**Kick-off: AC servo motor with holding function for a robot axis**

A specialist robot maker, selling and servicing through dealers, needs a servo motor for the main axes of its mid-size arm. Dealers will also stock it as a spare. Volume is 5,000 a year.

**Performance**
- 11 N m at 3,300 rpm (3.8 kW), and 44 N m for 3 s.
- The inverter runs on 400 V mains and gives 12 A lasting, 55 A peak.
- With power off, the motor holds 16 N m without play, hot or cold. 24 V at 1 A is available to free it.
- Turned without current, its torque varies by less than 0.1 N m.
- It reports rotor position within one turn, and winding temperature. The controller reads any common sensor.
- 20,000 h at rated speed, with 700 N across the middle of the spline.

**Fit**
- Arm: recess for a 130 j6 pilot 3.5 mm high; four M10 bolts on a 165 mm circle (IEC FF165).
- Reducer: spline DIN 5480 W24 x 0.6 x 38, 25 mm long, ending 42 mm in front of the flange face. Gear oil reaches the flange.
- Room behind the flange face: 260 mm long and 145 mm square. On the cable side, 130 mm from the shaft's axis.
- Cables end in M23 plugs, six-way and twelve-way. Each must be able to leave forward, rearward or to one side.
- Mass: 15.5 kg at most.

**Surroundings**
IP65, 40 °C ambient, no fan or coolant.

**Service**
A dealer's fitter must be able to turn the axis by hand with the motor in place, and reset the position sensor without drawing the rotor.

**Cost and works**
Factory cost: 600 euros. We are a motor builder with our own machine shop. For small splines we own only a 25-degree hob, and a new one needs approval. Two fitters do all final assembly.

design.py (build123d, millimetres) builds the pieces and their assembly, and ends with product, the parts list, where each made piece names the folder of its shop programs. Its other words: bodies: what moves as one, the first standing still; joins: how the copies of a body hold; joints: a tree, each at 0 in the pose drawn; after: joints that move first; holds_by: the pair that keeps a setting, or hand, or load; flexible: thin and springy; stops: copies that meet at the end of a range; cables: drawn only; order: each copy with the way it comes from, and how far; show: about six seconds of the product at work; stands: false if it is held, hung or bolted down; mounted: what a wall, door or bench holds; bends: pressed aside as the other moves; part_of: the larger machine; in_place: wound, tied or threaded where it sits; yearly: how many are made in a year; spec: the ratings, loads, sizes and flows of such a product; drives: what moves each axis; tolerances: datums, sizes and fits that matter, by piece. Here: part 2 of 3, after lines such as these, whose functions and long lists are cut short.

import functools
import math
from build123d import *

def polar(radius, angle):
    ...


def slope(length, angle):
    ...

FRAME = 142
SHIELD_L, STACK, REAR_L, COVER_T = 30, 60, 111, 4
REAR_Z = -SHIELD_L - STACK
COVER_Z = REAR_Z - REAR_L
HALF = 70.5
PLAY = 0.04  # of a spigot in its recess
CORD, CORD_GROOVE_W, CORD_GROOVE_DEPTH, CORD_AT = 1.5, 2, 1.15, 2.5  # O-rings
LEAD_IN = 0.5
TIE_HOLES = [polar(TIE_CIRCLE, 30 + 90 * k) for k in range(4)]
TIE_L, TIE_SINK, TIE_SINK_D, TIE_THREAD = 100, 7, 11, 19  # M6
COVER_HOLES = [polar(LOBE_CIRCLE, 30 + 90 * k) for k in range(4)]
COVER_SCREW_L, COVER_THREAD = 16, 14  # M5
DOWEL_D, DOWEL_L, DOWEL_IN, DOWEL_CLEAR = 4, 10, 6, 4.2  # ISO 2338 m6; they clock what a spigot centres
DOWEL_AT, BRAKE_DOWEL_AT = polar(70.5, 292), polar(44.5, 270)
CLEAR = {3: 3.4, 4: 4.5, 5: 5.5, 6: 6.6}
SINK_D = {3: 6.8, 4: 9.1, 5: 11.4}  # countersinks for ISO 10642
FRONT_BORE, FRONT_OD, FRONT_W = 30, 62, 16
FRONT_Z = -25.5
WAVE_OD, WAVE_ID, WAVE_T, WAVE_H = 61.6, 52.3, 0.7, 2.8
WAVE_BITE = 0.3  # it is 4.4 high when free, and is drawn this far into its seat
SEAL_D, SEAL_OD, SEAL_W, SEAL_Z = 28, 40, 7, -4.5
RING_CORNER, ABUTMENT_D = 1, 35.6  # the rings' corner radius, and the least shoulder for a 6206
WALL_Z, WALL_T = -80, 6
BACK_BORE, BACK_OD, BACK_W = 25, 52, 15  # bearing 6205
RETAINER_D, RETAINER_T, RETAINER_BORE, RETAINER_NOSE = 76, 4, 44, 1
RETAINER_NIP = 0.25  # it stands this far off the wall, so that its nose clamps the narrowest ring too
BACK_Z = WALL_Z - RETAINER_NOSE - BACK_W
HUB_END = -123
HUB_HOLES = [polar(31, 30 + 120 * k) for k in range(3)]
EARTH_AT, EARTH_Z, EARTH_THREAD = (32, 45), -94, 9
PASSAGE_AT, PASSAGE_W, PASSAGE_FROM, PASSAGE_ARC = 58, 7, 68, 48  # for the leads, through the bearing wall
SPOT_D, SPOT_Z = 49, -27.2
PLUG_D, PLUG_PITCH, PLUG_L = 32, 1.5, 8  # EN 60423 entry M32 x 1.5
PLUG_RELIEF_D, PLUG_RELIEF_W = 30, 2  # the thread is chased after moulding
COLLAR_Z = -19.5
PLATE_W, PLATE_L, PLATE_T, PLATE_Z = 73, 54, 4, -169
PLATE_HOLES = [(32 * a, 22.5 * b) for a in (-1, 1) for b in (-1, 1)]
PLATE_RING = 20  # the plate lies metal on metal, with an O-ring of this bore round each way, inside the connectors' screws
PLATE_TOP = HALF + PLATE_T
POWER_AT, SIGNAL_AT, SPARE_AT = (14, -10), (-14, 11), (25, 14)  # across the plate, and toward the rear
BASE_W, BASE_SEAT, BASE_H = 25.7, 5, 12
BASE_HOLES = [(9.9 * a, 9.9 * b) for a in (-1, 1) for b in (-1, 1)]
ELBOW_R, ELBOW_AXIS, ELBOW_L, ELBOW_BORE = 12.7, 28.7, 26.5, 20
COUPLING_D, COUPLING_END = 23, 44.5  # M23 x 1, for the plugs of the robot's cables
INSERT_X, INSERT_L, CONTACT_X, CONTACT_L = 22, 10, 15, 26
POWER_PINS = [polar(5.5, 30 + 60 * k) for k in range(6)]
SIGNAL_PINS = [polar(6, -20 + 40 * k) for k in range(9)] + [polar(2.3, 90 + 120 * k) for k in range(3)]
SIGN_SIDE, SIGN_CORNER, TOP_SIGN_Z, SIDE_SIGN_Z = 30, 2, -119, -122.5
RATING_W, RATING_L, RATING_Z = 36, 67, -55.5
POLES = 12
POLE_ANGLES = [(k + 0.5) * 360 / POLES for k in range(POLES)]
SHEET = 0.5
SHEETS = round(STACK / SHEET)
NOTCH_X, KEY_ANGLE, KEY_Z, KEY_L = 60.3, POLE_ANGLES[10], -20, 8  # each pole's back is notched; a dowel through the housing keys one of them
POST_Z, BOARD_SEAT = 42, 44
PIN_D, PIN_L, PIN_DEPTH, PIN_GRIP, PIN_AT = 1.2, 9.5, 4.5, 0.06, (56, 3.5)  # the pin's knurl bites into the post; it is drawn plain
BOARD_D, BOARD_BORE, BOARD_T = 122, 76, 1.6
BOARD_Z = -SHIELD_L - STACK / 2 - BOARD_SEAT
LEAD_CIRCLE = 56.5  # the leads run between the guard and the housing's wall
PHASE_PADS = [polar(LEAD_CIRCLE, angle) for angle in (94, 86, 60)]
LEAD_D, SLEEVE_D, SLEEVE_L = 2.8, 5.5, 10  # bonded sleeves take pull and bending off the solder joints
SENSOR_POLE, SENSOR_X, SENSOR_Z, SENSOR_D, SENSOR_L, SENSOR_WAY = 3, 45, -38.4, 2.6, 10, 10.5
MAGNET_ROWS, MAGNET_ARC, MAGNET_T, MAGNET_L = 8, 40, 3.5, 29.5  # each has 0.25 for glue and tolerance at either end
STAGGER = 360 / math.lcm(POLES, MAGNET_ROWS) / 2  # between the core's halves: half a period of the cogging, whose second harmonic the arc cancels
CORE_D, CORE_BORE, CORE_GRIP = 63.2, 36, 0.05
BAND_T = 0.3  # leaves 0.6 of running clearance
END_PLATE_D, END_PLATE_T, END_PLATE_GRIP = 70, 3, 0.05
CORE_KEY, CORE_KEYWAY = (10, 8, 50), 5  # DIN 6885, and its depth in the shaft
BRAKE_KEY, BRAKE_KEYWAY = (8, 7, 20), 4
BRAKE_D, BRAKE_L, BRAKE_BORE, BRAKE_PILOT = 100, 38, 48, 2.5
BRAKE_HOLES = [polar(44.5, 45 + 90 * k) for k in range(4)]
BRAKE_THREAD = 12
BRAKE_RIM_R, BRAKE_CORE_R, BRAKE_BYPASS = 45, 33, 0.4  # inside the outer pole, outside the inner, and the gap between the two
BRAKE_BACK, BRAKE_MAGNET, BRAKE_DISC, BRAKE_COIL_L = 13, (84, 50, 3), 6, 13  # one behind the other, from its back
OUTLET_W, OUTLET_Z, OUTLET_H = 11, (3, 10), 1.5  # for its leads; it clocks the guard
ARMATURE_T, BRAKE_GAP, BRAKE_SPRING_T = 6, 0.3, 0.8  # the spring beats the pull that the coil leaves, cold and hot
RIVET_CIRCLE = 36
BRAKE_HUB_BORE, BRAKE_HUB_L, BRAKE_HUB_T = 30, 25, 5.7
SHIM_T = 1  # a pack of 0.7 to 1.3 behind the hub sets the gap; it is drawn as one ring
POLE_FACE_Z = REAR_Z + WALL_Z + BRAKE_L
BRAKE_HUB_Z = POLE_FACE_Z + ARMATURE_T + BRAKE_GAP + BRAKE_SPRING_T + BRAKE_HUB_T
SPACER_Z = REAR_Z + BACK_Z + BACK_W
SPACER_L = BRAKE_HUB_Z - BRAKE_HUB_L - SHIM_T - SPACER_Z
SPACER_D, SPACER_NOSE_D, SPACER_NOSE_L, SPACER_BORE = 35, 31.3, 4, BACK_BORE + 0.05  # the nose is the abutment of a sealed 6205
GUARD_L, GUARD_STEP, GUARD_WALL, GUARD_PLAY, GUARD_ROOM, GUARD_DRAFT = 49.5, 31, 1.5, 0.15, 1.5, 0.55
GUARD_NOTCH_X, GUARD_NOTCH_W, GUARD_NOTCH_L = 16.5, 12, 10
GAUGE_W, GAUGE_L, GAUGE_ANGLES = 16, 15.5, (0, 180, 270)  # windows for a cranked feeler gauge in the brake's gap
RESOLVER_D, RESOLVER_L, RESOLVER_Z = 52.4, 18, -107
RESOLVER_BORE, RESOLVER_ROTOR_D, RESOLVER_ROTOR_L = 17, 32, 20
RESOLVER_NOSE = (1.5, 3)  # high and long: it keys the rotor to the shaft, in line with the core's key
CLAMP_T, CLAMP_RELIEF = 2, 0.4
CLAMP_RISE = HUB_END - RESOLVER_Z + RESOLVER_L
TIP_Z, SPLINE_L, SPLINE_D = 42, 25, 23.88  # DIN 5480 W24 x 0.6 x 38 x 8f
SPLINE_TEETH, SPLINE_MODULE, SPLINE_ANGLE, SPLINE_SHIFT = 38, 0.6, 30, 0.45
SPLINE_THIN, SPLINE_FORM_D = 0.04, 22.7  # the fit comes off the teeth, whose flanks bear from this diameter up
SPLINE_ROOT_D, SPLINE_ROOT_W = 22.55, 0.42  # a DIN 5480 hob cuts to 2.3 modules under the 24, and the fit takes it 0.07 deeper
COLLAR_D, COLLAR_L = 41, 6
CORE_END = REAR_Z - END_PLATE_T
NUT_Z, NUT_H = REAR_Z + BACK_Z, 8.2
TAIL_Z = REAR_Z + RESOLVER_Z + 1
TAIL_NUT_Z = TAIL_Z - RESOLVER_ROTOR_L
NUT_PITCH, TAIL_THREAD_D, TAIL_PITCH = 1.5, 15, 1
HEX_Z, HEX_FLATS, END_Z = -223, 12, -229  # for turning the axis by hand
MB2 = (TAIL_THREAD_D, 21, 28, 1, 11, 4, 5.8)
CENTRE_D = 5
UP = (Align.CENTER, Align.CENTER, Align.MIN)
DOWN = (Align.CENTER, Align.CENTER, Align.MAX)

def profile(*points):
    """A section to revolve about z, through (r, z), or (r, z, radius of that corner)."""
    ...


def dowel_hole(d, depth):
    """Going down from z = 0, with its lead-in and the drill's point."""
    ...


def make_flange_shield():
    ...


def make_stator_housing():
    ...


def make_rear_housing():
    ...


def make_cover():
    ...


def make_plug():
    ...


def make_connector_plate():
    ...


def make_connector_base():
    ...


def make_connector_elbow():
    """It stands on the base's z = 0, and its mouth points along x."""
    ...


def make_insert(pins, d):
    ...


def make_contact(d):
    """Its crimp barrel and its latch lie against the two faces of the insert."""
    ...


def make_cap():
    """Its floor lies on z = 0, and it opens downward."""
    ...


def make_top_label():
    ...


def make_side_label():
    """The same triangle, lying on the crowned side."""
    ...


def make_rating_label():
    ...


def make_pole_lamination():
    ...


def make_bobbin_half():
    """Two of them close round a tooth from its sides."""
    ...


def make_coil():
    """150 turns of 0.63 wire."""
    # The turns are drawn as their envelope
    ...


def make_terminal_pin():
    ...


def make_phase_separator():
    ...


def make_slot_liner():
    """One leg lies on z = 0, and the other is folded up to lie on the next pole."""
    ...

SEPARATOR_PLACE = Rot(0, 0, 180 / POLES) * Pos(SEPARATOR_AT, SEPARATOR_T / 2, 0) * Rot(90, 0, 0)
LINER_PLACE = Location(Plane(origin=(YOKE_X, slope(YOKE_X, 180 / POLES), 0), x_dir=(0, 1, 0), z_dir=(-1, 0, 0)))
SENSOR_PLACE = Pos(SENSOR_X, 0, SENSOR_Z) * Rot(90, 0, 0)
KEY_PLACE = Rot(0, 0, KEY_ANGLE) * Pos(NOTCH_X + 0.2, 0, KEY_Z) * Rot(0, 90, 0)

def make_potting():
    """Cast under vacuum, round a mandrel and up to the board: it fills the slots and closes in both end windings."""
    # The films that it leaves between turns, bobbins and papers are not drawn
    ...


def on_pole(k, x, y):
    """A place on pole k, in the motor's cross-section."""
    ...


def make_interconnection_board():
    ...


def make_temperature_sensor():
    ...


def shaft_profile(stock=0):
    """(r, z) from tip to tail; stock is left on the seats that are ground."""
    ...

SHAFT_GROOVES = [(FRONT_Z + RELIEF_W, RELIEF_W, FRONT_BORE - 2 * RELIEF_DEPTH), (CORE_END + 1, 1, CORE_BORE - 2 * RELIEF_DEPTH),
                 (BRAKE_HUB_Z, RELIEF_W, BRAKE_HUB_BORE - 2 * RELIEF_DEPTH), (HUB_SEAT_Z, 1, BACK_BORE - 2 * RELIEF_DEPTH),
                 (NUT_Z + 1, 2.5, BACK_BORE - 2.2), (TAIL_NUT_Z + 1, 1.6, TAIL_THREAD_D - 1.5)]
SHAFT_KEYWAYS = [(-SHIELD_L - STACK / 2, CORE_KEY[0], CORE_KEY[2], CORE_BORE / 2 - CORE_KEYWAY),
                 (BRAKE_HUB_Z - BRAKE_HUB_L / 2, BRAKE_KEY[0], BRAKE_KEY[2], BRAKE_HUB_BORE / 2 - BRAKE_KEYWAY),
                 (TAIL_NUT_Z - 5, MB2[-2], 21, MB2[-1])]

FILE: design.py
def spline_gap():
    """One involute gap, about the x axis."""
    pitch, angle, involute = SPLINE_MODULE * SPLINE_TEETH / 2, math.radians(SPLINE_ANGLE), lambda a: math.tan(a) - a
    at_pitch = (math.pi / 2 - 2 * SPLINE_SHIFT * math.tan(angle) + SPLINE_THIN / SPLINE_MODULE) / SPLINE_TEETH
    radii = [(SPLINE_FORM_D + (SPLINE_D + 0.2 - SPLINE_FORM_D) * k / 2) / 2 for k in range(3)]
    flank = [polar(r, math.degrees(at_pitch - involute(angle) + involute(math.acos(pitch * math.cos(angle) / r)))) for r in radii]
    root = (SPLINE_ROOT_D / 2, SPLINE_ROOT_W / 2)
    with BuildSketch() as gap:
        with BuildLine():
            Line(root, flank[0])
            ThreePointArc(*flank)
            mirror(about=Plane.XZ)
            for x, y in root, flank[-1]:
                Line((x, y), (x, -y))
        make_face()
    return gap.sketch


def make_shaft():
    centre = CENTRE_D / 2 / math.tan(math.radians(30))
    with BuildPart() as shaft:
        revolve(profile((0, TIP_Z - centre), (CENTRE_D / 2, TIP_Z), *shaft_profile(), (CENTRE_D / 2, END_Z), (0, END_Z + centre)), Axis.Z)
        for z, wide, d in SHAFT_GROOVES:
            revolve(profile((d / 2, z), (COLLAR_D, z), (COLLAR_D, z - wide), (d / 2, z - wide)), Axis.Z, mode=Mode.SUBTRACT)
        for z, wide, long, floor in SHAFT_KEYWAYS:
            with BuildSketch(Plane.YZ.offset(floor)):
                with Locations((0, z)):
                    SlotOverall(long, wide, rotation=90)
            extrude(amount=COLLAR_D, mode=Mode.SUBTRACT)
        with BuildSketch(Plane.XY.offset(HEX_Z)):
            Circle(COLLAR_D)
            RegularPolygon(HEX_FLATS / 2, 6, major_radius=False, rotation=30, mode=Mode.SUBTRACT)
        extrude(amount=END_Z - HEX_Z, mode=Mode.SUBTRACT)
        with BuildSketch(Plane.XY.offset(TIP_Z)):
            with PolarLocations(0, SPLINE_TEETH, 180 / SPLINE_TEETH):
                add(spline_gap())
        extrude(amount=-SPLINE_L - 3, mode=Mode.SUBTRACT)
    return shaft.part


def make_rotor_lamination():
    """Its nibs stand half the stagger off the keyway, and the front half of the stack is turned over."""
    nib = math.radians(360 / MAGNET_ROWS - MAGNET_ARC) * CORE_D / 2 - 0.2
    with BuildPart() as lamination:
        with BuildSketch():
            Circle(CORE_D / 2)
            with PolarLocations(CORE_D / 2, MAGNET_ROWS, 180 / MAGNET_ROWS + STAGGER / 2):
                RectangleRounded(1.6, nib, 0.3)  # these space the magnets
            Circle((CORE_BORE - CORE_GRIP) / 2, mode=Mode.SUBTRACT)
            RectangleRounded(CORE_BORE / 2 + CORE_KEY[1] - CORE_KEYWAY + 0.3, CORE_KEY[0] + PLAY, 0.3, align=(Align.MIN, Align.CENTER), mode=Mode.SUBTRACT)
        extrude(amount=SHEET)
    return lamination.part


def make_balancing_plate():
    bore, rim, c = (CORE_BORE - END_PLATE_GRIP) / 2, END_PLATE_D / 2, 0.3
    with BuildPart() as plate:
        revolve(profile((bore + c, 0), (rim - c, 0), (rim, c), (rim, END_PLATE_T - c), (rim - c, END_PLATE_T), (bore + c, END_PLATE_T), (bore, END_PLATE_T - c), (bore, c)), Axis.Z)
    return plate.part


def magnet_angle(row, half):
    """Of a magnet's middle, on the rear (0) or the front (1) half of the core."""
    return 360 / MAGNET_ROWS * row + STAGGER * (0.5 - half)


def make_magnet():
    inner, outer = CORE_D / 2 + 0.03, CORE_D / 2 + MAGNET_T
    with BuildPart() as magnet:
        revolve(profile((inner, 0), (outer, 0, 0.2), (outer, MAGNET_L, 0.2), (inner, MAGNET_L)), Axis.Z, MAGNET_ARC)
    return magnet.part


def make_ring(outside, inside, long):
    with BuildPart() as ring:
        Cylinder(outside / 2, long, align=UP)
        Cylinder(inside / 2, long, align=UP, mode=Mode.SUBTRACT)
    return ring.part


def make_rotor_band():
    return make_ring(CORE_D + 2 * (MAGNET_T + BAND_T), CORE_D + 2 * MAGNET_T, STACK)


def make_key(wide, high, long):
    with BuildPart() as key:
        with BuildSketch():
            SlotOverall(long, wide)
        extrude(amount=high)
        chamfer(key.edges().filter_by(Axis.Z, reverse=True), 0.3)
    return key.part


def make_dowel(long):
    with BuildPart() as dowel:
        Cylinder(DOWEL_D / 2, long, align=UP)
        chamfer(dowel.edges().filter_by(GeomType.CIRCLE), 0.4)
    return dowel.part


def make_spacer():
    """Its nose bears on the rear bearing's inner ring at z = 0, and its other end on the shims."""
    bore, nose, rim, c = SPACER_BORE / 2, SPACER_NOSE_D / 2, SPACER_D / 2, 0.3
    with BuildPart() as spacer:
        revolve(profile((bore + c, 0), (nose, 0), (rim, SPACER_NOSE_L), (rim, SPACER_L - c), (rim - c, SPACER_L), (bore + c, SPACER_L), (bore, SPACER_L - c), (bore, c)), Axis.Z)
    return spacer.part


# ---------------------------------------------------------------- bearings and seals


def make_inner_ring(bore, outside, wide):
    with BuildPart() as ring:
        add(make_ring(bore + 0.32 * (outside - bore), bore, wide))
        fillet(ring.edges().filter_by(GeomType.CIRCLE).group_by(SortBy.RADIUS)[0], RING_CORNER)
        with Locations((0, 0, wide / 2)):
            Torus((outside + bore) / 4, 0.15 * (outside - bore) + 0.03, mode=Mode.SUBTRACT)
    return ring.part


def make_outer_ring(bore, outside, wide):
    """With both seals."""
    # Balls and cage are drawn as their track
    land, lip, r = (bore + 0.72 * (outside - bore)) / 2, (bore + 0.32 * (outside - bore)) / 2 + 0.05, outside / 2
    with BuildPart() as ring:
        revolve(profile((land, 0), (r, 0, RING_CORNER), (r, wide, RING_CORNER), (land, wide), (land, wide - 0.4), (lip, wide - 0.4), (lip, wide - 1.4), (land, wide - 1.4),
                        (land, 1.4), (lip, 1.4), (lip, 0.4), (land, 0.4)), Axis.Z)
        with Locations((0, 0, wide / 2)):
            Torus((outside + bore) / 4, 0.15 * (outside - bore))
    return ring.part


def make_bearing_retainer():
    bore, rim, nose, c = RETAINER_BORE / 2, RETAINER_D / 2, (BACK_OD - 0.1) / 2, 0.3
    tip = -RETAINER_NOSE - RETAINER_NIP
    with BuildPart() as retainer:
        revolve(profile((bore, tip), (nose - c, tip), (nose, tip + c), (nose, 0), (rim - c, 0), (rim, c), (rim, RETAINER_T - c), (rim - c, RETAINER_T), (bore + c, RETAINER_T), (bore, RETAINER_T - c)), Axis.Z)
        with Locations(*[(x, y, RETAINER_T) for x, y in HUB_HOLES]):
            CounterSinkHole(CLEAR[4] / 2, SINK_D[4] / 2, RETAINER_T, 90)
    return retainer.part


def make_waved_ring(outside, inside, thick, high):
    """Three waves, with an upper crest at +x."""
    wave, turns = (high - thick) / 2, [math.radians(10 * k) for k in range(36)]
    rims = [Edge.make_spline([(d / 2 * math.cos(a), d / 2 * math.sin(a), wave + wave * math.cos(3 * a)) for a in turns], periodic=True) for d in (inside, outside)]
    with BuildPart() as ring:
        extrude(Face.make_surface_from_curves(*rims), amount=thick, dir=(0, 0, 1))
    return ring.part


def make_lock_washer(d, ring, outside, thick, teeth, tab, floor):
    bore, r, tip = d / 2 + 0.05, ring / 2, outside / 2
    rise, bent = slope(tip - r, 25), r + 0.3 * (tip - r) - 0.4
    with BuildPart() as washer:
        revolve(profile((bore, 0), (r + 0.3, 0), (tip, rise), (tip - 0.4 * thick, rise + 0.9 * thick), (r, thick), (bore, thick)), Axis.Z)
        with PolarLocations(r + 3.5, teeth, 180 / teeth):
            Box(6, 0.6 * tab, 10, mode=Mode.SUBTRACT)
        with Locations((bent + thick + 2.5, 0, 0)):
            Box(5, 1.6 * tab, 10, mode=Mode.SUBTRACT)
        with Locations((bent + thick / 2, 0, thick)):
            Box(thick, tab - 1, 3 * thick, align=UP)  # the tooth that lies in a slot of the nut
        with Locations((floor + 1.7, 0, 0)):
            Box(3, tab - 0.2, thick, align=UP)
    return washer.part


def make_slotted_nut(d, outside, high, slot, depth, bevel):
    with BuildPart() as nut:
        revolve(profile((d / 2, 0), (outside / 2 - bevel, 0), (outside / 2, 0.6 * bevel), (outside / 2, high - 0.3), (outside / 2 - 0.3, high), (d / 2, high)), Axis.Z)
        with PolarLocations(outside / 2, 4):
            Box(2 * depth, slot, high, align=UP, mode=Mode.SUBTRACT)
    return nut.part


def make_shaft_seal():
    """Its open side, with the spring, faces the gear oil at +z."""
    r, h, w = SEAL_D / 2, (SEAL_OD - SEAL_D) / 2, SEAL_W
    ring = [(0.93, 0), (1, 0.1), (1, 0.9), (0.93, 1), (0.76, 1), (0.72, 0.95), (0.72, 0.28)]
    lip = [(0.3, 0.28), (0.25, 0.42), (0.3, 0.56), (0.3, 0.76), (0.36, 0.8), (0.36, 0.88), (0.3, 0.95), (0.23, 0.95), (0, 0.72), (0.205, 0.28), (0.22, 0)]
    with BuildPart() as seal:
        revolve(profile(*[(r + a * h, b * w) for a, b in ring], *[(r + a * w, b * w) for a, b in lip]), Axis.Z)
        with Locations((0, 0, 0.66 * w)):
            Torus(r + 0.34 * w, 0.07 * w)
    return seal.part


def make_o_ring(bore):
    with BuildPart() as ring:
        Torus((bore + CORD) / 2, CORD / 2)
    return ring.part


# ---------------------------------------------------------------- brake and resolver


def make_brake_body():
    """The outer pole, a cup whose back lies on z = 0."""
    r, bore, recess = BRAKE_D / 2, BRAKE_BORE / 2, RETAINER_D / 2 + 1
    with BuildPart() as body:
        with BuildSketch(Plane.XY.offset(OUTLET_Z[0])):
            with Locations((GUARD_NOTCH_X, 0)):
                Rectangle(OUTLET_W, BRAKE_D, align=(Align.CENTER, Align.MIN))
            Circle(r + OUTLET_H, mode=Mode.INTERSECT)
            Circle(BRAKE_RIM_R, mode=Mode.SUBTRACT)
        extrude(amount=OUTLET_Z[1] - OUTLET_Z[0])
        revolve(profile((recess, 0), (r - LEAD_IN, 0), (r, LEAD_IN), (r, BRAKE_L), (BRAKE_RIM_R, BRAKE_L), (BRAKE_RIM_R, BRAKE_BACK), (bore, BRAKE_BACK), (bore, RETAINER_T + 1), (recess, RETAINER_T + 1)), Axis.Z)
        with Locations(*BRAKE_HOLES):
            Cylinder(6 / 2, BRAKE_THREAD, align=UP, mode=Mode.SUBTRACT)
        with Locations(Location(BRAKE_DOWEL_AT + (0,), (180, 0, 0))):
            add(dowel_hole(DOWEL_CLEAR, DOWEL_L - DOWEL_IN + 1), mode=Mode.SUBTRACT)
    return body.part


def make_brake_inner_pole():
    """The magnet lies between its disc and the cup's floor, so that its flux closes through the armature. The coil drives it into the bypass instead."""
    bore, disc, back = BRAKE_BORE / 2, BRAKE_RIM_R - BRAKE_BYPASS, BRAKE_BACK + BRAKE_MAGNET[2]
    with BuildPart() as pole:
        revolve(profile((bore, back), (disc, back), (disc, back + BRAKE_DISC), (BRAKE_CORE_R, back + BRAKE_DISC), (BRAKE_CORE_R, BRAKE_L), (bore, BRAKE_L)), Axis.Z)
    return pole.part


def make_brake_armature():
    """Its friction face lies on z = 0. Three rivets hold it to the spring."""
    with BuildPart() as armature:
        add(make_ring(BRAKE_D, BRAKE_BORE - 2.9, ARMATURE_T))
        with Locations((0, 0, ARMATURE_T)):
            with PolarLocations(RIVET_CIRCLE, 3, 60):
                Cylinder(2, BRAKE_SPRING_T + 0.1, align=UP)
                with Locations((0, 0, BRAKE_SPRING_T + 0.05)):
                    Cylinder(3.5, 2.5, align=UP)
            with PolarLocations(RIVET_CIRCLE, 3):
                Cylinder(3.6, 3, align=DOWN, mode=Mode.SUBTRACT)
    return armature.part


def make_brake_spring():
    """Flat when free, and waved by the gap while the magnet holds the armature."""
    with BuildPart() as spring:
        add(make_waved_ring(2 * RIVET_CIRCLE + 14, 2 * RIVET_CIRCLE - 14, BRAKE_SPRING_T, BRAKE_SPRING_T + BRAKE_GAP))
        with PolarLocations(RIVET_CIRCLE, 6):
            Cylinder(2.02, 4, mode=Mode.SUBTRACT)
    return spring.part


def make_brake_hub():
    """Its front face lies on z = 0. Three more rivets hold the spring to it."""
    bore, boss, stop = BRAKE_HUB_BORE / 2, BRAKE_BORE / 2 - 1.5, -BRAKE_HUB_T - BRAKE_SPRING_T
    with BuildPart() as hub:
        revolve(profile((bore + LEAD_IN, 0), (44, 0), (44, -BRAKE_HUB_T), (27, -BRAKE_HUB_T), (27, stop), (boss, stop), (boss, -BRAKE_HUB_L), (bore, -BRAKE_HUB_L), (bore, -LEAD_IN)), Axis.Z)
        Box(bore + BRAKE_KEY[1] - BRAKE_KEYWAY + 0.3, BRAKE_KEY[0], BRAKE_HUB_L, align=(Align.MIN, Align.CENTER, Align.MAX), mode=Mode.SUBTRACT)
        with Locations((0, 0, -BRAKE_HUB_T)):
            with PolarLocations(RIVET_CIRCLE, 3):
                Cylinder(2, BRAKE_SPRING_T + 0.1, align=DOWN)
                with Locations((0, 0, -BRAKE_SPRING_T - 0.05)):
                    Cylinder(3.5, 2.5, align=DOWN)
            with PolarLocations(RIVET_CIRCLE, 3, 60):
                Cylinder(3.6, BRAKE_HUB_T, align=UP, mode=Mode.SUBTRACT)
    return hub.part


def make_lead_guard():
    """It keeps the leads and their slack off the armature and the hub, which turn."""
    seat, room, parting = (BRAKE_D + GUARD_PLAY) / 2, BRAKE_D / 2 + GUARD_ROOM, GUARD_STEP + 1.5
    back, front, rim = slope(GUARD_STEP - 3, GUARD_DRAFT), slope(GUARD_L - parting, GUARD_DRAFT), room + GUARD_WALL
    with BuildPart() as guard:
        revolve(profile((seat + back, 0), (seat, GUARD_STEP - 3), (seat, GUARD_STEP), (room, GUARD_STEP + 2), (room + front, GUARD_L), (rim - front, GUARD_L), (rim, parting),
                        (seat + GUARD_WALL + back, parting - 2), (seat + GUARD_WALL - 0.03, 0)), Axis.Z)
        with BuildSketch(Plane.XZ) as notch:
            with Locations((GUARD_NOTCH_X, 0)):
                Trapezoid(GUARD_NOTCH_W, GUARD_NOTCH_L, 87, align=(Align.CENTER, Align.MIN))  # for the brake's leads
            fillet(notch.vertices().group_by(Axis.Y)[-1], 2)
        extrude(amount=-BRAKE_D, mode=Mode.SUBTRACT)
        for angle in GAUGE_ANGLES:
            with BuildSketch(Plane(origin=(0, 0, GUARD_L), x_dir=(*polar(1, angle + 90), 0), z_dir=(*polar(1, angle), 0))) as window:
                Trapezoid(GAUGE_W, GAUGE_L, 87, rotation=180, align=(Align.CENTER, Align.MIN))
                fillet(window.vertices().group_by(Axis.Y)[0], 2)
            extrude(amount=BRAKE_D, mode=Mode.SUBTRACT)
    return guard.part


def make_resolver_stator():
    r, bore = RESOLVER_D / 2, RESOLVER_ROTOR_D / 2 + 0.4
    with BuildPart() as stator:
        revolve(profile((bore + 2, 0), (r - LEAD_IN, 0), (r, -LEAD_IN), (r, -RESOLVER_L), (bore + 2, -RESOLVER_L), (bore + 2, 2 - RESOLVER_L), (bore, 2 - RESOLVER_L), (bore, -2), (bore + 2, -2)), Axis.Z)
    return stator.part


def make_resolver_rotor():
    r, bore, long = RESOLVER_ROTOR_D / 2, RESOLVER_BORE / 2, RESOLVER_ROTOR_L
    with BuildPart() as rotor:
        revolve(profile((bore + LEAD_IN, 0), (11.5, 0), (11.5, -3), (r, -3), (r, -9), (13, -9), (13, -12), (r, -12), (r, 3 - long), (11.5, 3 - long), (11.5, -long), (bore, -long), (bore, -LEAD_IN)), Axis.Z)
        with Locations((bore, 0, -long)):
            Box(2 * RESOLVER_NOSE[0], MB2[-2] - PLAY, RESOLVER_NOSE[1], align=UP)
    return rotor.part


def make_servo_clamp():
    """It bridges from its heel on the hub to its lip on the resolver, and rocks to take up their tolerances."""
    with BuildPart() as clamp:
        Cylinder(4, CLAMP_RISE, align=UP)
        with Locations((-2, 0, 0)):
            Box(8.6, 8, CLAMP_RELIEF, align=UP, mode=Mode.SUBTRACT)
        with BuildSketch(Plane.XY.offset(CLAMP_RISE)):
            SlotCenterPoint((-1.5, 0), (0, 0), 8)
        extrude(amount=CLAMP_T)
        Hole(3.2 / 2)
    return clamp.part


TERMINAL_T, TERMINAL_END, TERMINAL_WIRE, TERMINAL_ANGLE = 0.8, 13, 2, 150
EARTH_WASHER_T = 0.5
SHRINK_ON, SHRINK_PAST, SHRINK_T = 5, 3, 0.4  # the sleeve on the crimp barrel, and past it on the lead


def make_earth_terminal():
    with BuildPart() as terminal:
        with BuildSketch():
            Circle(4.25)
            Rectangle(7.5, 3.4, align=(Align.MIN, Align.CENTER))
            Circle(2.15, mode=Mode.SUBTRACT)
        extrude(amount=TERMINAL_T)
        with BuildSketch(Plane.YZ.offset(7)):
            with Locations((0, TERMINAL_WIRE)):
                Circle(TERMINAL_WIRE)
                Circle(TERMINAL_WIRE - TERMINAL_T + 0.05, mode=Mode.SUBTRACT)
        extrude(amount=TERMINAL_END - 7)
    return terminal.part


def make_earth_sleeve():
    """Shrunk on barrel and lead, so that the strands do not bend at the crimp."""
    barrel, wire = TERMINAL_WIRE, LEAD_D / 2
    with BuildPart() as sleeve:
        revolve(profile((barrel, -SHRINK_ON), (barrel + SHRINK_T, -SHRINK_ON), (barrel + SHRINK_T, SHRINK_T), (wire + SHRINK_T, SHRINK_PAST / 2), (wire + SHRINK_T, SHRINK_PAST),
                        (wire, SHRINK_PAST), (wire, 0), (barrel, 0)), Axis.Z)
    return sleeve.part


def make_earth_washer():
    """Drawn flat, as the screw presses it."""
    with BuildPart() as washer:
        add(make_ring(8, 4.3, EARTH_WASHER_T))
        with PolarLocations(4, 11):
            Box(2, 0.4, 2, mode=Mode.SUBTRACT)
    return washer.part


# ---------------------------------------------------------------- screws


def make_screw(d, long, head, socket, socket_depth):
    """head: its outline as (r, z), from the shank up to the top face."""
    top = head[-1][1]
    with BuildPart() as screw:
        revolve(profile((0, -long), (0.4 * d, -long), (d / 2, 0.1 * d - long), *head, (0, top)), Axis.Z)
        with BuildSketch(Plane.XY.offset(top)):
            RegularPolygon(socket / 2, 6, major_radius=False)
        extrude(amount=-socket_depth, mode=Mode.SUBTRACT)
    return screw.part


def make_cap_screw(d, long):
    r, socket = {3: (2.75, 2.5), 4: (3.5, 3), 6: (5, 5)}[d]
    return make_screw(d, long, [(d / 2, 0), (r, 0), (r, 0.9 * d), (0.9 * r, d)], socket, 0.55 * d)


def make_countersunk_screw(d, long):
    return make_screw(d, long, [(d / 2, -0.62 * d), (1.12 * d, 0)], {3: 2, 4: 2.5, 5: 3}[d], 0.44 * d)


def make_button_screw(d, long):
    return make_screw(d, long, [(d / 2, 0), (0.95 * d, 0), (0.95 * d, 0.08 * d), (0.72 * d, 0.4 * d, d / 2), (0.43 * d, 0.55 * d)], 2, 0.35 * d)



MOTOR = Location(Plane(origin=(0, 0, FRAME / 2), x_dir=(0, 1, 0), z_dir=(1, 0, 0)))
STATOR = MOTOR * Pos(0, 0, -SHIELD_L - STACK / 2)
REAR = MOTOR * Pos(0, 0, REAR_Z)
COVER = MOTOR * Pos(0, 0, COVER_Z)
BACKWARD = Rot(180, 0, 0)
ON_TOP = Rot(-90, 0, 0)
PLATE = MOTOR * Pos(0, HALF, PLATE_Z) * ON_TOP
POLE_PLACES = [STATOR * Rot(0, 0, angle) for angle in POLE_ANGLES]
CONNECTORS = [PLATE * Pos(x, y, PLATE_T) * Rot(0, 0, -90) for x, y in (POWER_AT, SIGNAL_AT)]
MOUTHS = [place * Location(Plane(origin=(0, 0, ELBOW_AXIS), x_dir=(0, 1, 0), z_dir=(1, 0, 0))) for place in CONNECTORS]
EARTH = REAR * Pos(*EARTH_AT, EARTH_Z) * Rot(0, 0, TERMINAL_ANGLE) * BACKWARD
SINK = 0.1  # countersunk heads lie this far under the face

if __name__ == "__main__":
    pole_lamination, rotor_lamination, bobbin_half, coil, terminal_pin = make_pole_lamination(), make_rotor_lamination(), make_bobbin_half(), make_coil(), make_terminal_pin()
    separator, magnet, balancing_plate, servo_clamp, sleeve = make_phase_separator(), make_magnet(), make_balancing_plate(), make_servo_clamp(), make_ring(SLEEVE_D, LEAD_D, SLEEVE_L)
    base, elbow, cap, power_contact, signal_contact = make_connector_base(), make_connector_elbow(), make_cap(), make_contact(2), make_contact(1)
    housing_ring, base_ring, plate_ring, liner, dowel = make_o_ring(128), make_o_ring(19), make_o_ring(PLATE_RING), make_slot_liner(), make_dowel(DOWEL_L)
    tie_screw, brake_screw, clamp_screw = make_cap_screw(6, TIE_L), make_cap_screw(6, 16), make_cap_screw(3, 10)
    cover_screw, retainer_screw, plate_screw, base_screw = make_countersunk_screw(5, COVER_SCREW_L), make_countersunk_screw(4, 12), make_countersunk_screw(3, 8), make_button_screw(3, 8)
    magnet_places = [REAR * Pos(0, 0, STACK / 4 * (2 * j + 1) - MAGNET_L / 2) * Rot(0, 0, magnet_angle(k, j) - MAGNET_ARC / 2) for k in range(MAGNET_ROWS) for j in range(2)]
    sheet_places = [REAR * Pos(0, 0, SHEET * k) if k < SHEETS / 2 else REAR * Pos(0, 0, SHEET * (k + 1)) * BACKWARD for k in range(SHEETS)]
    dowel_places = [STATOR * Pos(*DOWEL_AT, STACK / 2 - DOWEL_IN), STATOR * Pos(*DOWEL_AT, DOWEL_IN - STACK / 2) * BACKWARD, REAR * Pos(*BRAKE_DOWEL_AT, WALL_Z - DOWEL_IN)]
    core_key, brake_key = [MOTOR * Pos(floor, 0, z) * Rot(0, 90, 0) for z, _, _, floor in SHAFT_KEYWAYS[:2]]
    clamp_places = [REAR * Pos(x, y, HUB_END) * Rot(0, 0, math.degrees(math.atan2(y, x))) * BACKWARD for x, y in HUB_HOLES]

    assembly = Compound(children=[
        REAR * make_rear_housing(),  # Rear housing-1
        STATOR * make_stator_housing(),  # Stator housing-1
        MOTOR * make_flange_shield(),  # Flange shield-1
        COVER * make_cover(),  # Cover-1
        COVER * Pos(0, 0, SPOT_Z) * make_plug(),  # Plug-1
        *[MOTOR * Pos(x, y, -TIE_SINK) * tie_screw for x, y in TIE_HOLES],  # Housing screw
        *[place * dowel for place in dowel_places],  # Dowel
        STATOR * KEY_PLACE * make_dowel(KEY_L),  # Stator dowel-1
        *[COVER * Pos(x, y, SINK - COVER_T) * BACKWARD * cover_screw for x, y in COVER_HOLES],  # Cover screw
        *[STATOR * Pos(0, 0, side * (STACK / 2 + CORD_AT)) * housing_ring for side in (1, -1)],  # Housing O-ring
        COVER * Pos(0, 0, CORD_AT) * make_o_ring(125),  # Cover O-ring-1
        COVER * Pos(0, 0, SPOT_Z - 0.575) * make_o_ring(PLUG_D),  # Plug O-ring-1
        PLATE * make_connector_plate(),  # Connector plate-1
        *[PLATE * Pos(x, y, -CORD_GROOVE_DEPTH / 2) * plate_ring for x, y in (POWER_AT, SIGNAL_AT)],  # Plate O-ring
        *[PLATE * Pos(x, y, PLATE_T - 0.04) * plate_screw for x, y in PLATE_HOLES],  # Plate screw
        CONNECTORS[0] * base,  # Power base-1
        CONNECTORS[1] * base,  # Signal base-1
        *[place * Pos(0, 0, 0.575) * base_ring for place in CONNECTORS],  # Connector O-ring
        *[place * Pos(x, y, BASE_SEAT) * base_screw for place in CONNECTORS for x, y in BASE_HOLES],  # Connector screw
        CONNECTORS[0] * elbow,  # Power connector-1
        CONNECTORS[1] * elbow,  # Signal connector-1
        MOUTHS[0] * Pos(0, 0, INSERT_X) * make_insert(POWER_PINS, 2),  # Power insert-1
        MOUTHS[1] * Pos(0, 0, INSERT_X) * make_insert(SIGNAL_PINS, 1),  # Signal insert-1
        *[MOUTHS[0] * Pos(x, y, CONTACT_X) * power_contact for x, y in POWER_PINS],  # Power contact
        *[MOUTHS[1] * Pos(x, y, CONTACT_X) * signal_contact for x, y in SIGNAL_PINS],  # Signal contact
        *[place * Pos(0, 0, COUPLING_END) * cap for place in MOUTHS],  # Cap
        MOTOR * Pos(0, HALF, RATING_Z) * ON_TOP * make_rating_label(),  # Rating label-1
        MOTOR * Pos(0, HALF, TOP_SIGN_Z) * ON_TOP * Rot(0, 0, -90) * make_top_label(),  # Top label-1
        MOTOR * Pos(-HALF, 0, SIDE_SIGN_Z) * Rot(0, -90, 0) * make_side_label(),  # Side label-1
        *[place * Pos(0, 0, SHEET * k - STACK / 2) * pole_lamination for place in POLE_PLACES for k in range(SHEETS)],  # Pole lamination
        *[place * Rot(turn, 0, 0) * bobbin_half for place in POLE_PLACES for turn in (0, 180)],  # Bobbin half
        *[place * Pos(PIN_AT[0], side * PIN_AT[1], PIN_DEPTH - POST_Z) * terminal_pin for place in POLE_PLACES for side in (1, -1)],  # Terminal pin
        *[place * coil for place in POLE_PLACES],  # Coil
        *[place * LINER_PLACE * liner for place in POLE_PLACES],  # Slot liner
        *[place * SEPARATOR_PLACE * separator for place in POLE_PLACES],  # Phase separator
        POLE_PLACES[SENSOR_POLE] * SENSOR_PLACE * make_temperature_sensor(),  # Temperature sensor-1
        STATOR * make_potting(),  # Potting-1
        MOTOR * Pos(0, 0, BOARD_Z - BOARD_T) * make_interconnection_board(),  # Interconnection board-1
        *[MOTOR * Pos(x, y, BOARD_Z - BOARD_T - SLEEVE_L) * sleeve for x, y in PHASE_PADS],  # Lead sleeve
        MOTOR * make_shaft(),  # Shaft-1
        core_key * make_key(*CORE_KEY),  # Core key-1
        *[place * rotor_lamination for place in sheet_places],  # Rotor lamination
        *[MOTOR * Pos(0, 0, z) * balancing_plate for z in (CORE_END, -SHIELD_L)],  # Balancing plate
        *[place * magnet for k, place in enumerate(magnet_places) if k % 4 < 2],  # North magnet
        *[place * magnet for k, place in enumerate(magnet_places) if k % 4 > 1],  # South magnet
        REAR * make_rotor_band(),  # Rotor band-1
        MOTOR * Pos(0, 0, FRONT_Z) * make_inner_ring(FRONT_BORE, FRONT_OD, FRONT_W),  # Front bearing inner ring-1
        MOTOR * Pos(0, 0, FRONT_Z) * make_outer_ring(FRONT_BORE, FRONT_OD, FRONT_W),  # Front bearing outer ring-1
        MOTOR * Pos(0, 0, FRONT_Z + FRONT_W) * make_waved_ring(WAVE_OD, WAVE_ID, WAVE_T, WAVE_H + WAVE_BITE),  # Wave spring-1
        MOTOR * Pos(0, 0, SEAL_Z) * make_shaft_seal(),  # Shaft seal-1
        REAR * Pos(0, 0, BACK_Z) * make_inner_ring(BACK_BORE, BACK_OD, BACK_W),  # Rear bearing inner ring-1
        REAR * Pos(0, 0, BACK_Z) * make_outer_ring(BACK_BORE, BACK_OD, BACK_W),  # Rear bearing outer ring-1
        REAR * Pos(0, 0, WALL_Z + RETAINER_NIP) * make_bearing_retainer(),  # Bearing retainer-1
        *[REAR * Pos(x, y, WALL_Z + RETAINER_NIP + RETAINER_T - 0.07) * retainer_screw for x, y in HUB_HOLES],  # Retainer screw
        MOTOR * Pos(0, 0, NUT_Z) * BACKWARD * make_slotted_nut(BACK_BORE, 38, NUT_H, 5, 2, 3),  # Bearing nut-1
        REAR * Pos(0, 0, WALL_Z) * make_brake_body(),  # Brake body-1
        REAR * Pos(0, 0, WALL_Z + BRAKE_BACK) * make_ring(*BRAKE_MAGNET),  # Brake magnet-1
        REAR * Pos(0, 0, WALL_Z) * make_brake_inner_pole(),  # Brake inner pole-1
        REAR * Pos(0, 0, WALL_Z + BRAKE_BACK + BRAKE_MAGNET[2] + BRAKE_DISC) * make_ring(2 * BRAKE_RIM_R, 2 * BRAKE_CORE_R, BRAKE_COIL_L),  # Brake coil-1
        *[REAR * Pos(x, y, WALL_Z - WALL_T) * BACKWARD * brake_screw for x, y in BRAKE_HOLES],  # Brake screw

        REAR * Pos(0, 0, WALL_Z + BRAKE_PILOT) * make_lead_guard(),  # Lead guard-1
        MOTOR * Pos(0, 0, POLE_FACE_Z) * make_brake_armature(),  # Brake armature-1
        MOTOR * Pos(0, 0, POLE_FACE_Z + ARMATURE_T) * make_brake_spring(),  # Brake spring-1
        MOTOR * Pos(0, 0, BRAKE_HUB_Z) * make_brake_hub(),  # Brake hub-1
        MOTOR * Pos(0, 0, SPACER_Z + SPACER_L) * make_ring(SPACER_D, SPACER_BORE, SHIM_T),  # Air-gap shim-1
        MOTOR * Pos(0, 0, SPACER_Z) * make_spacer(),  # Spacer-1
        brake_key * make_key(*BRAKE_KEY),  # Brake key-1
        REAR * Pos(0, 0, RESOLVER_Z) * make_resolver_stator(),  # Resolver stator-1
        MOTOR * Pos(0, 0, TAIL_Z) * make_resolver_rotor(),  # Resolver rotor-1
        MOTOR * Pos(0, 0, TAIL_NUT_Z) * BACKWARD * make_lock_washer(*MB2),  # Resolver washer-1
        MOTOR * Pos(0, 0, TAIL_NUT_Z - MB2[3]) * BACKWARD * make_slotted_nut(TAIL_THREAD_D, 25, 5, 4, 2, 2),  # Resolver nut-1
        *[place * servo_clamp for place in clamp_places],  # Servo clamp
        *[place * Pos(0, 0, CLAMP_RISE + CLAMP_T) * clamp_screw for place in clamp_places],  # Clamp screw
        EARTH * make_earth_terminal(),  # Earth terminal-1
        EARTH * Pos(TERMINAL_END, 0, TERMINAL_WIRE) * Rot(0, 90, 0) * make_earth_sleeve(),  # Earth sleeve-1
        EARTH * Pos(0, 0, TERMINAL_T) * make_earth_washer(),  # Earth washer-1
        EARTH * Pos(0, 0, TERMINAL_T + EARTH_WASHER_T) * make_cap_screw(4, 8),  # Earth screw-1
    ])


# ---------------------------------------------------------------- leads


def at(x, y, z):
    """A place given across, up and along the motor, in the product's frame."""
    return [z, x, y + FRAME / 2]


def way(x, y, z):
    return list(Vector(z, x, y).normalized())


FORWARD, REARWARD, UPWARD = way(0, 0, 1), way(0, 0, -1), way(0, 1, 0)


def lead(d, colour, points, connector, pin):
    """A lead through points (x, y, z, direction), and on through the plate and the elbow to its contact."""
    (across, back), (x, y) = connector, pin
    x, z, bend = across + x, PLATE_Z - back, 13
    elbow = "power elbow" if connector == POWER_AT else "signal elbow"
    fixed = [*points, (x, PLATE_TOP - 2, z - y, UPWARD)]
    turning = [(x, PLATE_TOP + ELBOW_AXIS - bend, z - y, UPWARD), (x, PLATE_TOP + ELBOW_AXIS + y, z + bend, FORWARD), (x, PLATE_TOP + ELBOW_AXIS + y, z + CONTACT_X, FORWARD)]
    return {"d": d, "finish": f"{colour} plastic", "through": [[body, at(*p[:3]), p[3]] for body, part in (("frame", fixed), (elbow, turning)) for p in part]}


def phase_lead(pad, pin, colour):
    x, z = POWER_AT[0] + pin[0], PLATE_Z - POWER_AT[1] - pin[1]
    y = math.sqrt(LEAD_CIRCLE**2 - x**2)
    return lead(LEAD_D, colour, [(*pad, BOARD_Z - BOARD_T, REARWARD), (*pad, BOARD_Z - BOARD_T - SLEEVE_L, REARWARD), (x, y, z + 9, REARWARD), (x, y + 9, z, UPWARD)], POWER_AT, pin)


def brake_lead(pin, colour):
    x = POWER_AT[0] + pin[0]
    return lead(1.6, colour, [(x, math.sqrt((BRAKE_D / 2 + OUTLET_H) ** 2 - x**2), PLATE_Z - POWER_AT[1] - pin[1], UPWARD)], POWER_AT, pin)


def earth_lead(pin):
    x, z, through = POWER_AT[0] + pin[0], PLATE_Z - POWER_AT[1] - pin[1], polar(PASSAGE_AT, 81)
    sleeved = [(*map(sum, zip(EARTH_AT, polar(reach, TERMINAL_ANGLE))), REAR_Z + EARTH_Z - TERMINAL_WIRE, way(*polar(1, TERMINAL_ANGLE), 0)) for reach in (TERMINAL_END, TERMINAL_END + SHRINK_PAST)]
    return lead(LEAD_D, "green", [*sleeved, (*through, REAR_Z + WALL_Z - WALL_T + 1, FORWARD), (*through, z - 9, FORWARD), (x, through[1] + 9, z, UPWARD)], POWER_AT, pin)


def resolver_lead(angle, pin, colour):
    face, x = REAR_Z + RESOLVER_Z - RESOLVER_L, SIGNAL_AT[0] + pin[0]
    return lead(1, colour, [(*polar(22, angle), face, REARWARD), (*polar(28, angle), face - 6, way(*polar(1, angle), 0)), (*polar(34, angle), face, FORWARD),
                            (*polar(34.5, angle), COVER_Z + 2, FORWARD), (x, 48, PLATE_Z - SIGNAL_AT[1] - 5 - pin[1] / 3, way(0, 1, 0.2)), (x, 60, PLATE_Z - SIGNAL_AT[1] - pin[1], UPWARD)], SIGNAL_AT, pin)


def sensor_lead(side, pin, colour):
    u, z, x = SENSOR_X + 0.6 * side, -SHIELD_L - STACK / 2 + SENSOR_Z, SIGNAL_AT[0] + pin[0]
    past = on_pole(SENSOR_POLE, u, SENSOR_WAY)
    return lead(1, colour, [(*on_pole(SENSOR_POLE, u, SENSOR_L / 2), z, way(*on_pole(SENSOR_POLE, 0, 1), 0)), (*past, BOARD_Z, REARWARD), (*past, BOARD_Z - 3, REARWARD),
                            (x - 7, 52.5, BRAKE_HUB_Z + 1, REARWARD), (x, 56.5, PLATE_Z + 14, REARWARD), (x, 56.5, PLATE_Z - 4, REARWARD), (x, 63, PLATE_Z - SIGNAL_AT[1] - pin[1], UPWARD)], SIGNAL_AT, pin)


# ---------------------------------------------------------------- lists for the product


def copies(name, count, first=1):
    return [f"{name}-{first + k}" for k in range(count)]


def put(names, side, travel):
    return {"put": [names] if isinstance(names, str) else names, "from": side, "travel": travel}


def thread(male, d, pitch, start, end):
    return {"male": male, "d": d, "pitch": pitch, "from": list(start), "to": list(end)}


def fit(d, z, limits, over=0):
    """A round face at z that is drawn so much over its nominal diameter d, with its limits or its ISO 286 class."""
    return {"at": [0, (d + over) / 2, z], "size": limits if isinstance(limits, str) else [round(limit - over, 3) for limit in limits]}


def bonded(stack):
    return [[a, b, "glue"] for a, b in zip(stack, stack[1:])]


POLE_STACKS = [copies("Pole lamination", SHEETS, SHEETS * k + 1) for k in range(POLES)]
ROTOR_STACK = copies("Rotor lamination", SHEETS)
POWER_ELBOW = ["Power connector-1", "Power insert-1", *copies("Power contact", len(POWER_PINS))]
SIGNAL_ELBOW = ["Signal connector-1", "Signal insert-1", *copies("Signal contact", len(SIGNAL_PINS))]
MAGNETS = [(f"{pole} magnet-{k + 1}", magnet_angle(k // 2 * 2 + row, k % 2), k % 2) for row, pole in enumerate(("North", "South")) for k in range(MAGNET_ROWS)]


def pole_joins(k):
    stack, coil = POLE_STACKS[k], f"Coil-{k + 1}"
    # The ring of poles, held round on a mandrel, is bonded and shrunk into the housing, against a shoulder and over a dowel, and is then potted.
    joins = bonded(stack) + [[stack[SHEETS // 2], "Stator housing-1", "glue"]]
    joins += [[name, "Potting-1", "glue"] for name in (stack[-1], coil, f"Phase separator-{k + 1}", f"Slot liner-{k + 1}")]
    for half, pin in zip(copies("Bobbin half", 2, 2 * k + 1), copies("Terminal pin", 2, 2 * k + 1)):
        joins += [[half, stack[0], "glue"], [coil, half, "tie"], [pin, half, "press"], [coil, pin, "solder"], [pin, "Interconnection board-1", "solder"]]
    return joins


def pole_steps(k):
    first, *rest = POLE_STACKS[k]
    halves = [put(f"Bobbin half-{2 * k + 1 + j}", way(*on_pole(k, 0, 1 - 2 * j), 0), 20) for j in range(2)]
    return {"group": f"pole {k + 1}", "steps": [{"put": [first]}, *[put(sheet, FORWARD, 3) for sheet in rest], *halves,
                                                put(copies("Terminal pin", 2, 2 * k + 1), REARWARD, 12), {"put": [f"Coil-{k + 1}"], "in_place": "wound"}]}


CASE = "#2a2a2b paint"
BRAKE = "permanent-magnet holding brake 22 N m, 24 V 18 W, diameter 100"
FRONT_BEARING = "ball bearing 6206-2RS C3, 30 x 62 x 16, FKM seals, high-temperature polyurea grease"
REAR_BEARING = "ball bearing 6205-2RS C3, 25 x 52 x 15, FKM seals, high-temperature polyurea grease"
RESOLVER = "brushless hollow-shaft resolver size 21, 10 V 4 kHz, keyed bore 17"
POWER = "M23 angled swivel connector, flange 25.7, 6 pins, 630 V, 28 A lasting"
SIGNAL = "M23 angled swivel connector, flange 25.7, 12 pins, 160 V 7 A"

product = {
    "name": "AC servo motor for a robot axis",
    "yearly": 5000,
    "pieces": {
        "Rear housing": {"folder": "rear_housing", "material": "aluminium A356", "finish": CASE},
        "Stator housing": {"folder": "stator_housing", "material": "aluminium 6063-T6", "finish": CASE},
        "Flange shield": {"folder": "flange_shield", "material": "aluminium A356", "finish": CASE},
        "Cover": {"folder": "cover", "material": "aluminium A380", "finish": CASE, "threads": [thread(False, PLUG_D, PLUG_PITCH, (0, 0, SPOT_Z), (0, 0, COLLAR_Z))]},
        "Plug": {"folder": "plug", "material": "PA6-GF30", "finish": "#2a2a2b plastic", "threads": [thread(True, PLUG_D, PLUG_PITCH, (0, 0, PLUG_RELIEF_W), (0, 0, PLUG_L))]},
        "Connector plate": {"folder": "connector_plate", "material": "aluminium 5052-H32", "finish": CASE},
        "Cap": {"folder": "cap", "material": "HDPE", "finish": "#2a2a2b plastic"},
        "Rating label": {"folder": "rating_label", "material": "PET", "finish": "white plastic"},
        "Top label": {"folder": "top_label", "material": "PET", "finish": "#e8a818 plastic"},
        "Side label": {"folder": "side_label", "material": "PET", "finish": "#e8a818 plastic"},
        "Pole lamination": {"folder": "pole_lamination", "material": "electrical steel M400-50A", "finish": "steel"},
        "Rotor lamination": {"folder": "rotor_lamination", "material": "electrical steel M400-50A", "finish": "steel"},
        "Bobbin half": {"folder": "bobbin_half", "material": "PPS-GF40", "finish": "#d8cfb4 plastic"},
        "Phase separator": {"folder": "phase_separator", "material": "card", "finish": "#e6dfc6 plastic"},  # aramid paper
        "Slot liner": {"folder": "slot_liner", "material": "card", "finish": "#e6dfc6 plastic"},  # aramid paper
        "Interconnection board": {"folder": "interconnection_board", "material": "FR4", "finish": "green plastic"},
        "Shaft": {"folder": "shaft", "material": "alloy steel 42CrMo4", "finish": "bright steel",
                  "threads": [thread(True, BACK_BORE, NUT_PITCH, (0, 0, TAIL_Z), (0, 0, NUT_Z)), thread(True, TAIL_THREAD_D, TAIL_PITCH, (0, 0, HEX_Z), (0, 0, TAIL_NUT_Z))]},
        "Balancing plate": {"folder": "balancing_plate", "material": "stainless steel 303", "finish": "stainless steel"},
        "Spacer": {"folder": "spacer", "material": "steel C45", "finish": "bright steel"},
        "Bearing retainer": {"folder": "bearing_retainer", "material": "steel C45", "finish": "blackened steel"},
        "Lead guard": {"folder": "lead_guard", "material": "PPS-GF40", "finish": "#d8cfb4 plastic"},
        "Coil": {"bought": "enamelled copper wire 0.63, class H, 26 m, as a motor winding of 150 turns", "material": "copper", "finish": "copper", "grams": 80},
        "Potting": {"bought": "epoxy casting resin, class H, mineral-filled, 1.6 g/cm3", "material": "epoxy resin", "finish": "#4a3426 plastic", "grams": 265},
        "Terminal pin": {"bought": "knurled press-in solder pin 1.2 x 9.5, tinned", "material": "brass", "finish": "tin", "grams": 0.09},
        "Lead sleeve": {"bought": "silicone cable sleeve 2.8 x 5.5 x 10", "material": "silicone", "finish": "black rubber", "grams": 0.2},
        "Temperature sensor": {"bought": "temperature sensor KTY83-110 in a sleeve", "material": "glass", "finish": "white plastic", "grams": 0.3},
        "North magnet": {"bought": "NdFeB arc magnet N38UH 24 x 29.5 x 3.5, north outside", "material": "NdFeB", "finish": "nickel", "grams": 17.9},
        "South magnet": {"bought": "NdFeB arc magnet N38UH 24 x 29.5 x 3.5, south outside", "material": "NdFeB", "finish": "nickel", "grams": 17.9},
        "Rotor band": {"bought": "resin glass banding tape 0.3 x 20", "material": "glass fibre", "finish": "#cfc48e plastic", "grams": 7},
        "Core key": {"bought": "parallel key DIN6885 A 10 x 8 x 50, steel C45", "material": "steel C45", "finish": "bright steel", "grams": 30},
        "Brake key": {"bought": "parallel key DIN6885 A 8 x 7 x 20, steel C45", "material": "steel C45", "finish": "bright steel", "grams": 8},
        "Front bearing inner ring": {"bought": FRONT_BEARING, "material": "bearing steel", "finish": "bright steel", "grams": 60},
        "Front bearing outer ring": {"bought": FRONT_BEARING, "material": "bearing steel", "finish": "bright steel", "grams": 140},
        "Rear bearing inner ring": {"bought": REAR_BEARING, "material": "bearing steel", "finish": "bright steel", "grams": 40},
        "Rear bearing outer ring": {"bought": REAR_BEARING, "material": "bearing steel", "finish": "bright steel", "grams": 90},
        "Wave spring": {"bought": "wave spring washer for bearing 6206, 61.6 x 52.3 x 0.7, 4.4 free, 120 N at 2.8", "material": "spring steel", "finish": "bright steel", "grams": 4.6, "flexible": True},
        "Shaft seal": {"bought": "rotary shaft seal 28 x 40 x 7, type A, FKM", "material": "rubber FKM", "finish": "brown rubber", "grams": 10},
        "Bearing nut": {"bought": "self-locking slotted nut M25x1.5, all-metal, 38 x 8.2", "material": "steel", "finish": "bright steel", "grams": 34, "threads": [thread(False, BACK_BORE, NUT_PITCH, (0, 0, 0), (0, 0, NUT_H))]},
        "Brake body": {"bought": BRAKE + ", magnet system", "material": "steel", "finish": "zinc steel", "grams": 785, "threads": [thread(False, 6, 1, (x, y, 0), (x, y, BRAKE_THREAD)) for x, y in BRAKE_HOLES]},
        "Brake magnet": {"bought": BRAKE + ", magnet system", "material": "NdFeB", "finish": "nickel", "grams": 80},
        "Brake inner pole": {"bought": BRAKE + ", magnet system", "material": "steel", "finish": "zinc steel", "grams": 410},
        "Brake coil": {"bought": BRAKE + ", magnet system", "material": "copper", "finish": "copper", "grams": 220},
        "Brake hub": {"bought": BRAKE + ", armature and hub", "material": "steel", "finish": "zinc steel", "grams": 373},
        "Brake spring": {"bought": BRAKE + ", armature and hub", "material": "spring steel", "finish": "blackened steel", "grams": 19, "flexible": True},
        "Brake armature": {"bought": BRAKE + ", armature and hub", "material": "steel", "finish": "bright steel", "grams": 295},
        "Air-gap shim": {"bought": "shim rings DIN 988, steel, 25 x 35 x 1 in all", "material": "steel", "finish": "bright steel", "grams": 3.7},
        "Resolver stator": {"bought": RESOLVER, "material": "steel", "finish": "steel", "grams": 150},
        "Resolver rotor": {"bought": RESOLVER, "material": "steel", "finish": "copper", "grams": 60},
        "Resolver washer": {"bought": "lock washer MB2, DIN 5406", "material": "steel", "finish": "bright steel", "grams": 2.5},
        "Resolver nut": {"bought": "slotted lock nut KM2, M15x1", "material": "steel", "finish": "bright steel", "grams": 10, "threads": [thread(False, TAIL_THREAD_D, TAIL_PITCH, (0, 0, 0), (0, 0, 5))]},
        "Servo clamp": {"bought": "synchro clamp for M3", "material": "stainless steel", "finish": "stainless steel", "grams": 1.4},
        "Power base": {"bought": POWER, "material": "zinc", "finish": CASE, "grams": 20},
        "Signal base": {"bought": SIGNAL, "material": "zinc", "finish": CASE, "grams": 20},
        "Power connector": {"bought": POWER, "material": "zinc", "finish": CASE, "grams": 80},
        "Power insert": {"bought": POWER, "material": "PA6-GF30", "finish": "orange plastic", "grams": 4},
        "Power contact": {"bought": POWER, "material": "brass", "finish": "gold", "grams": 1},
        "Signal connector": {"bought": SIGNAL, "material": "zinc", "finish": CASE, "grams": 80},
        "Signal insert": {"bought": SIGNAL, "material": "PA6-GF30", "finish": "green plastic", "grams": 4},
        "Signal contact": {"bought": SIGNAL, "material": "brass", "finish": "gold", "grams": 0.3},
        "Earth terminal": {"bought": "bare crimp ring terminal M4, 1.5-2.5 mm2", "material": "copper, tinned", "finish": "tin", "grams": 0.8},
        "Earth sleeve": {"bought": "heat-shrink sleeve 6/2 x 8, adhesive-lined", "material": "polyolefin", "finish": "green plastic", "grams": 0.05},
        "Earth washer": {"bought": "serrated lock washer M4, DIN 6798 A, 4.3 x 8 x 0.5", "material": "spring steel", "finish": "zinc steel", "grams": 0.1},
        "Housing O-ring": {"bought": "ORING 128x1.5", "material": "rubber FKM"},
        "Cover O-ring": {"bought": "ORING 125x1.5", "material": "rubber FKM"},
        "Plug O-ring": {"bought": "ORING 32x1.5", "material": "rubber FKM"},
        "Plate O-ring": {"bought": "ORING 20x1.5", "material": "rubber FKM"},
        "Connector O-ring": {"bought": "ORING 19x1.5", "material": "rubber FKM"},
        "Dowel": {"bought": "ISO2338 4x10"},
        "Stator dowel": {"bought": "ISO2338 4x8"},  # its hole is sealed with lacquer
        # All screws but the earth screw are set with thread-locking compound, which is not listed as a join
        "Housing screw": {"bought": "ISO4762 M6x100"},
        "Brake screw": {"bought": "ISO4762 M6x16"},
        "Earth screw": {"bought": "ISO4762 M4x8"},
        "Clamp screw": {"bought": "ISO4762 M3x10"},
        "Retainer screw": {"bought": "ISO10642 M4x12"},
        "Cover screw": {"bought": "ISO10642 M5x16", "finish": "blackened steel"},
        "Plate screw": {"bought": "ISO10642 M3x8", "finish": "blackened steel"},
        "Connector screw": {"bought": "ISO7380 M3x8", "finish": "blackened steel"},
    },
    "bodies": {
        "frame": ["Rear housing-1"],
        "rotor": ["Shaft-1", "Core key-1", *ROTOR_STACK, *copies("Balancing plate", 2), *[name for name, _, _ in MAGNETS], "Rotor band-1", "Front bearing inner ring-1", "Rear bearing inner ring-1",
                  "Bearing nut-1", "Brake hub-1", "Brake spring-1", "Air-gap shim-1", "Brake key-1", "Spacer-1", "Resolver rotor-1", "Resolver washer-1", "Resolver nut-1"],
        "armature": ["Brake armature-1"],
        "power elbow": [*POWER_ELBOW, "Cap-1"],
        "signal elbow": [*SIGNAL_ELBOW, "Cap-2"],
    },
    "joins": [
        *[join for k in range(POLES) for join in pole_joins(k)],
        *[[name, "Interconnection board-1", "glue"] for name in copies("Lead sleeve", 3)],
        ["Potting-1", "Stator housing-1", "glue"],
        *[[name, "Stator housing-1", "press"] for name in ("Dowel-1", "Dowel-2", "Stator dowel-1")],
        ["Dowel-3", "Rear housing-1", "press"],
        ["Earth sleeve-1", "Earth terminal-1", "glue"],
        ["Temperature sensor-1", f"Coil-{SENSOR_POLE + 1}", "glue"],
        *bonded(ROTOR_STACK),
        [ROTOR_STACK[0], "Shaft-1", "press"],
        *[[name, ROTOR_STACK[SHEETS // 4 + half * SHEETS // 2], "glue"] for name, _, half in MAGNETS],
        *[["Rotor band-1", name, "glue"] for name, _, _ in MAGNETS],
        *[[name, "Shaft-1", "press"] for name in (*copies("Balancing plate", 2), "Front bearing inner ring-1", "Brake hub-1")],
        ["Lead guard-1", "Brake body-1", "glue"],
        ["Shaft seal-1", "Flange shield-1", "press"],
        ["Cap-1", "Power connector-1", "press"],
        ["Cap-2", "Signal connector-1", "press"],
        ["Rating label-1", "Stator housing-1", "glue"],
        ["Top label-1", "Rear housing-1", "glue"],
        ["Side label-1", "Rear housing-1", "glue"],
    ],
    "joints": [
        {"name": "rotor", "type": "hinge", "on": "frame", "moves": "rotor", "at": at(0, 0, 0), "axis": FORWARD, "after": {"brake": BRAKE_GAP}},
        {"name": "brake", "type": "slide", "on": "rotor", "moves": "armature", "at": at(0, 0, POLE_FACE_Z), "axis": FORWARD, "range": [0, BRAKE_GAP]},
        # The elbows are turned by hand and stay by their own friction. Of their 270 degrees, each leaves the other about 260.
        {"name": "power swivel", "type": "hinge", "on": "frame", "moves": "power elbow", "at": at(POWER_AT[0], PLATE_TOP, PLATE_Z - POWER_AT[1]), "axis": UPWARD,
         "range": [-77, 183], "after": {"signal swivel": -90}, "holds_by": ["Power base-1", "Power connector-1"]},
        {"name": "signal swivel", "type": "hinge", "on": "frame", "moves": "signal elbow", "at": at(SIGNAL_AT[0], PLATE_TOP, PLATE_Z - SIGNAL_AT[1]), "axis": UPWARD,
         "range": [-258, 1], "holds_by": ["Signal base-1", "Signal connector-1"]},
    ],
    "stops": [
        {"joint": "brake", "at": 0, "between": ["Brake armature-1", "Brake body-1"]},
        {"joint": "brake", "at": BRAKE_GAP, "between": ["Brake armature-1", "Brake hub-1"]},
    ],
    "bends": [["Brake spring-1", "Brake armature-1"]],
    # 150 turns a path on 1.0 mWb a pole give 1.27 N m an ampere cold and 1.17 warm: 11 N m at 9.4 A, and 3,300 rpm on 280 V at most.
    # The peak of 44 N m takes about 47 A, since the teeth saturate. Cogging is 0.03 N m.
    # The brake's magnet pulls with 400 N across the open gap and 2,000 N closed: 22 N m at a friction of 0.3. The spring's force and speed are estimates.
    "drives": [
        {"joint": "rotor", "by": ["Coil-1", "North magnet-1"], "rated": 11, "peak": 44, "speed": 3300 * 6, "brake": True},
        # The coil stands still and only cancels the magnet; the flat spring, which turns with the rotor, draws the armature off
        {"joint": "brake", "by": ["Brake coil-1", "Brake armature-1"], "rated": 60, "peak": 60, "speed": 8, "with": "rotor"},
    ],
    # Supply, all from the robot's controller, which holds the fuses, and whose stop circuit cuts the inverter and the brake's 24 V:
    #   phases: inverter on a 560 V link, 9.4 A rated, 47 A peak; power contacts 4, 5, 6, leads of 2.5 mm2, the board, four coils a phase in star
    #     the inverter limits the peak to 3 s and the root mean square to the rated current; a peak warms the winding by 27 K, a contact by 17 K, a lead by 7 K
    #   brake: 24 V, 0.75 A in 770 turns, switched on the DC side with a varistor; power contacts 1 (plus) and 2 (minus), leads of 0.5 mm2
    #     in service, the dealer's lead feeds these two contacts alone
    #   earth: the third power contact and the shell, a lead of 2.5 mm2, to its own screw in the bearing wall
    #   resolver: 10 V, 4 kHz, 50 mA; reference on signal contacts 1 and 2, cosine on 4 and 5, sine on 6 and 7; its angle rises clockwise, seen from the drive end
    #   temperature sensor: 1 mA from the inverter's input; signal contacts 11 and 12
    # All leads are insulated with ETFE, for 155 C.
    "cables": [
        *[phase_lead(pad, pin, colour) for pad, pin, colour in zip(PHASE_PADS, POWER_PINS[3:], ("brown", "black", "grey"))],
        brake_lead(POWER_PINS[0], "red"),
        brake_lead(POWER_PINS[1], "blue"),
        earth_lead(POWER_PINS[2]),
        *[resolver_lead(98 + 4 * k, SIGNAL_PINS[pin - 1], colour) for k, (pin, colour) in enumerate(zip((1, 2, 4, 5, 6, 7), ("white", "grey", "red", "black", "yellow", "blue")))],
        sensor_lead(-1, SIGNAL_PINS[10], "brown"),
        sensor_lead(1, SIGNAL_PINS[11], "green"),
    ],
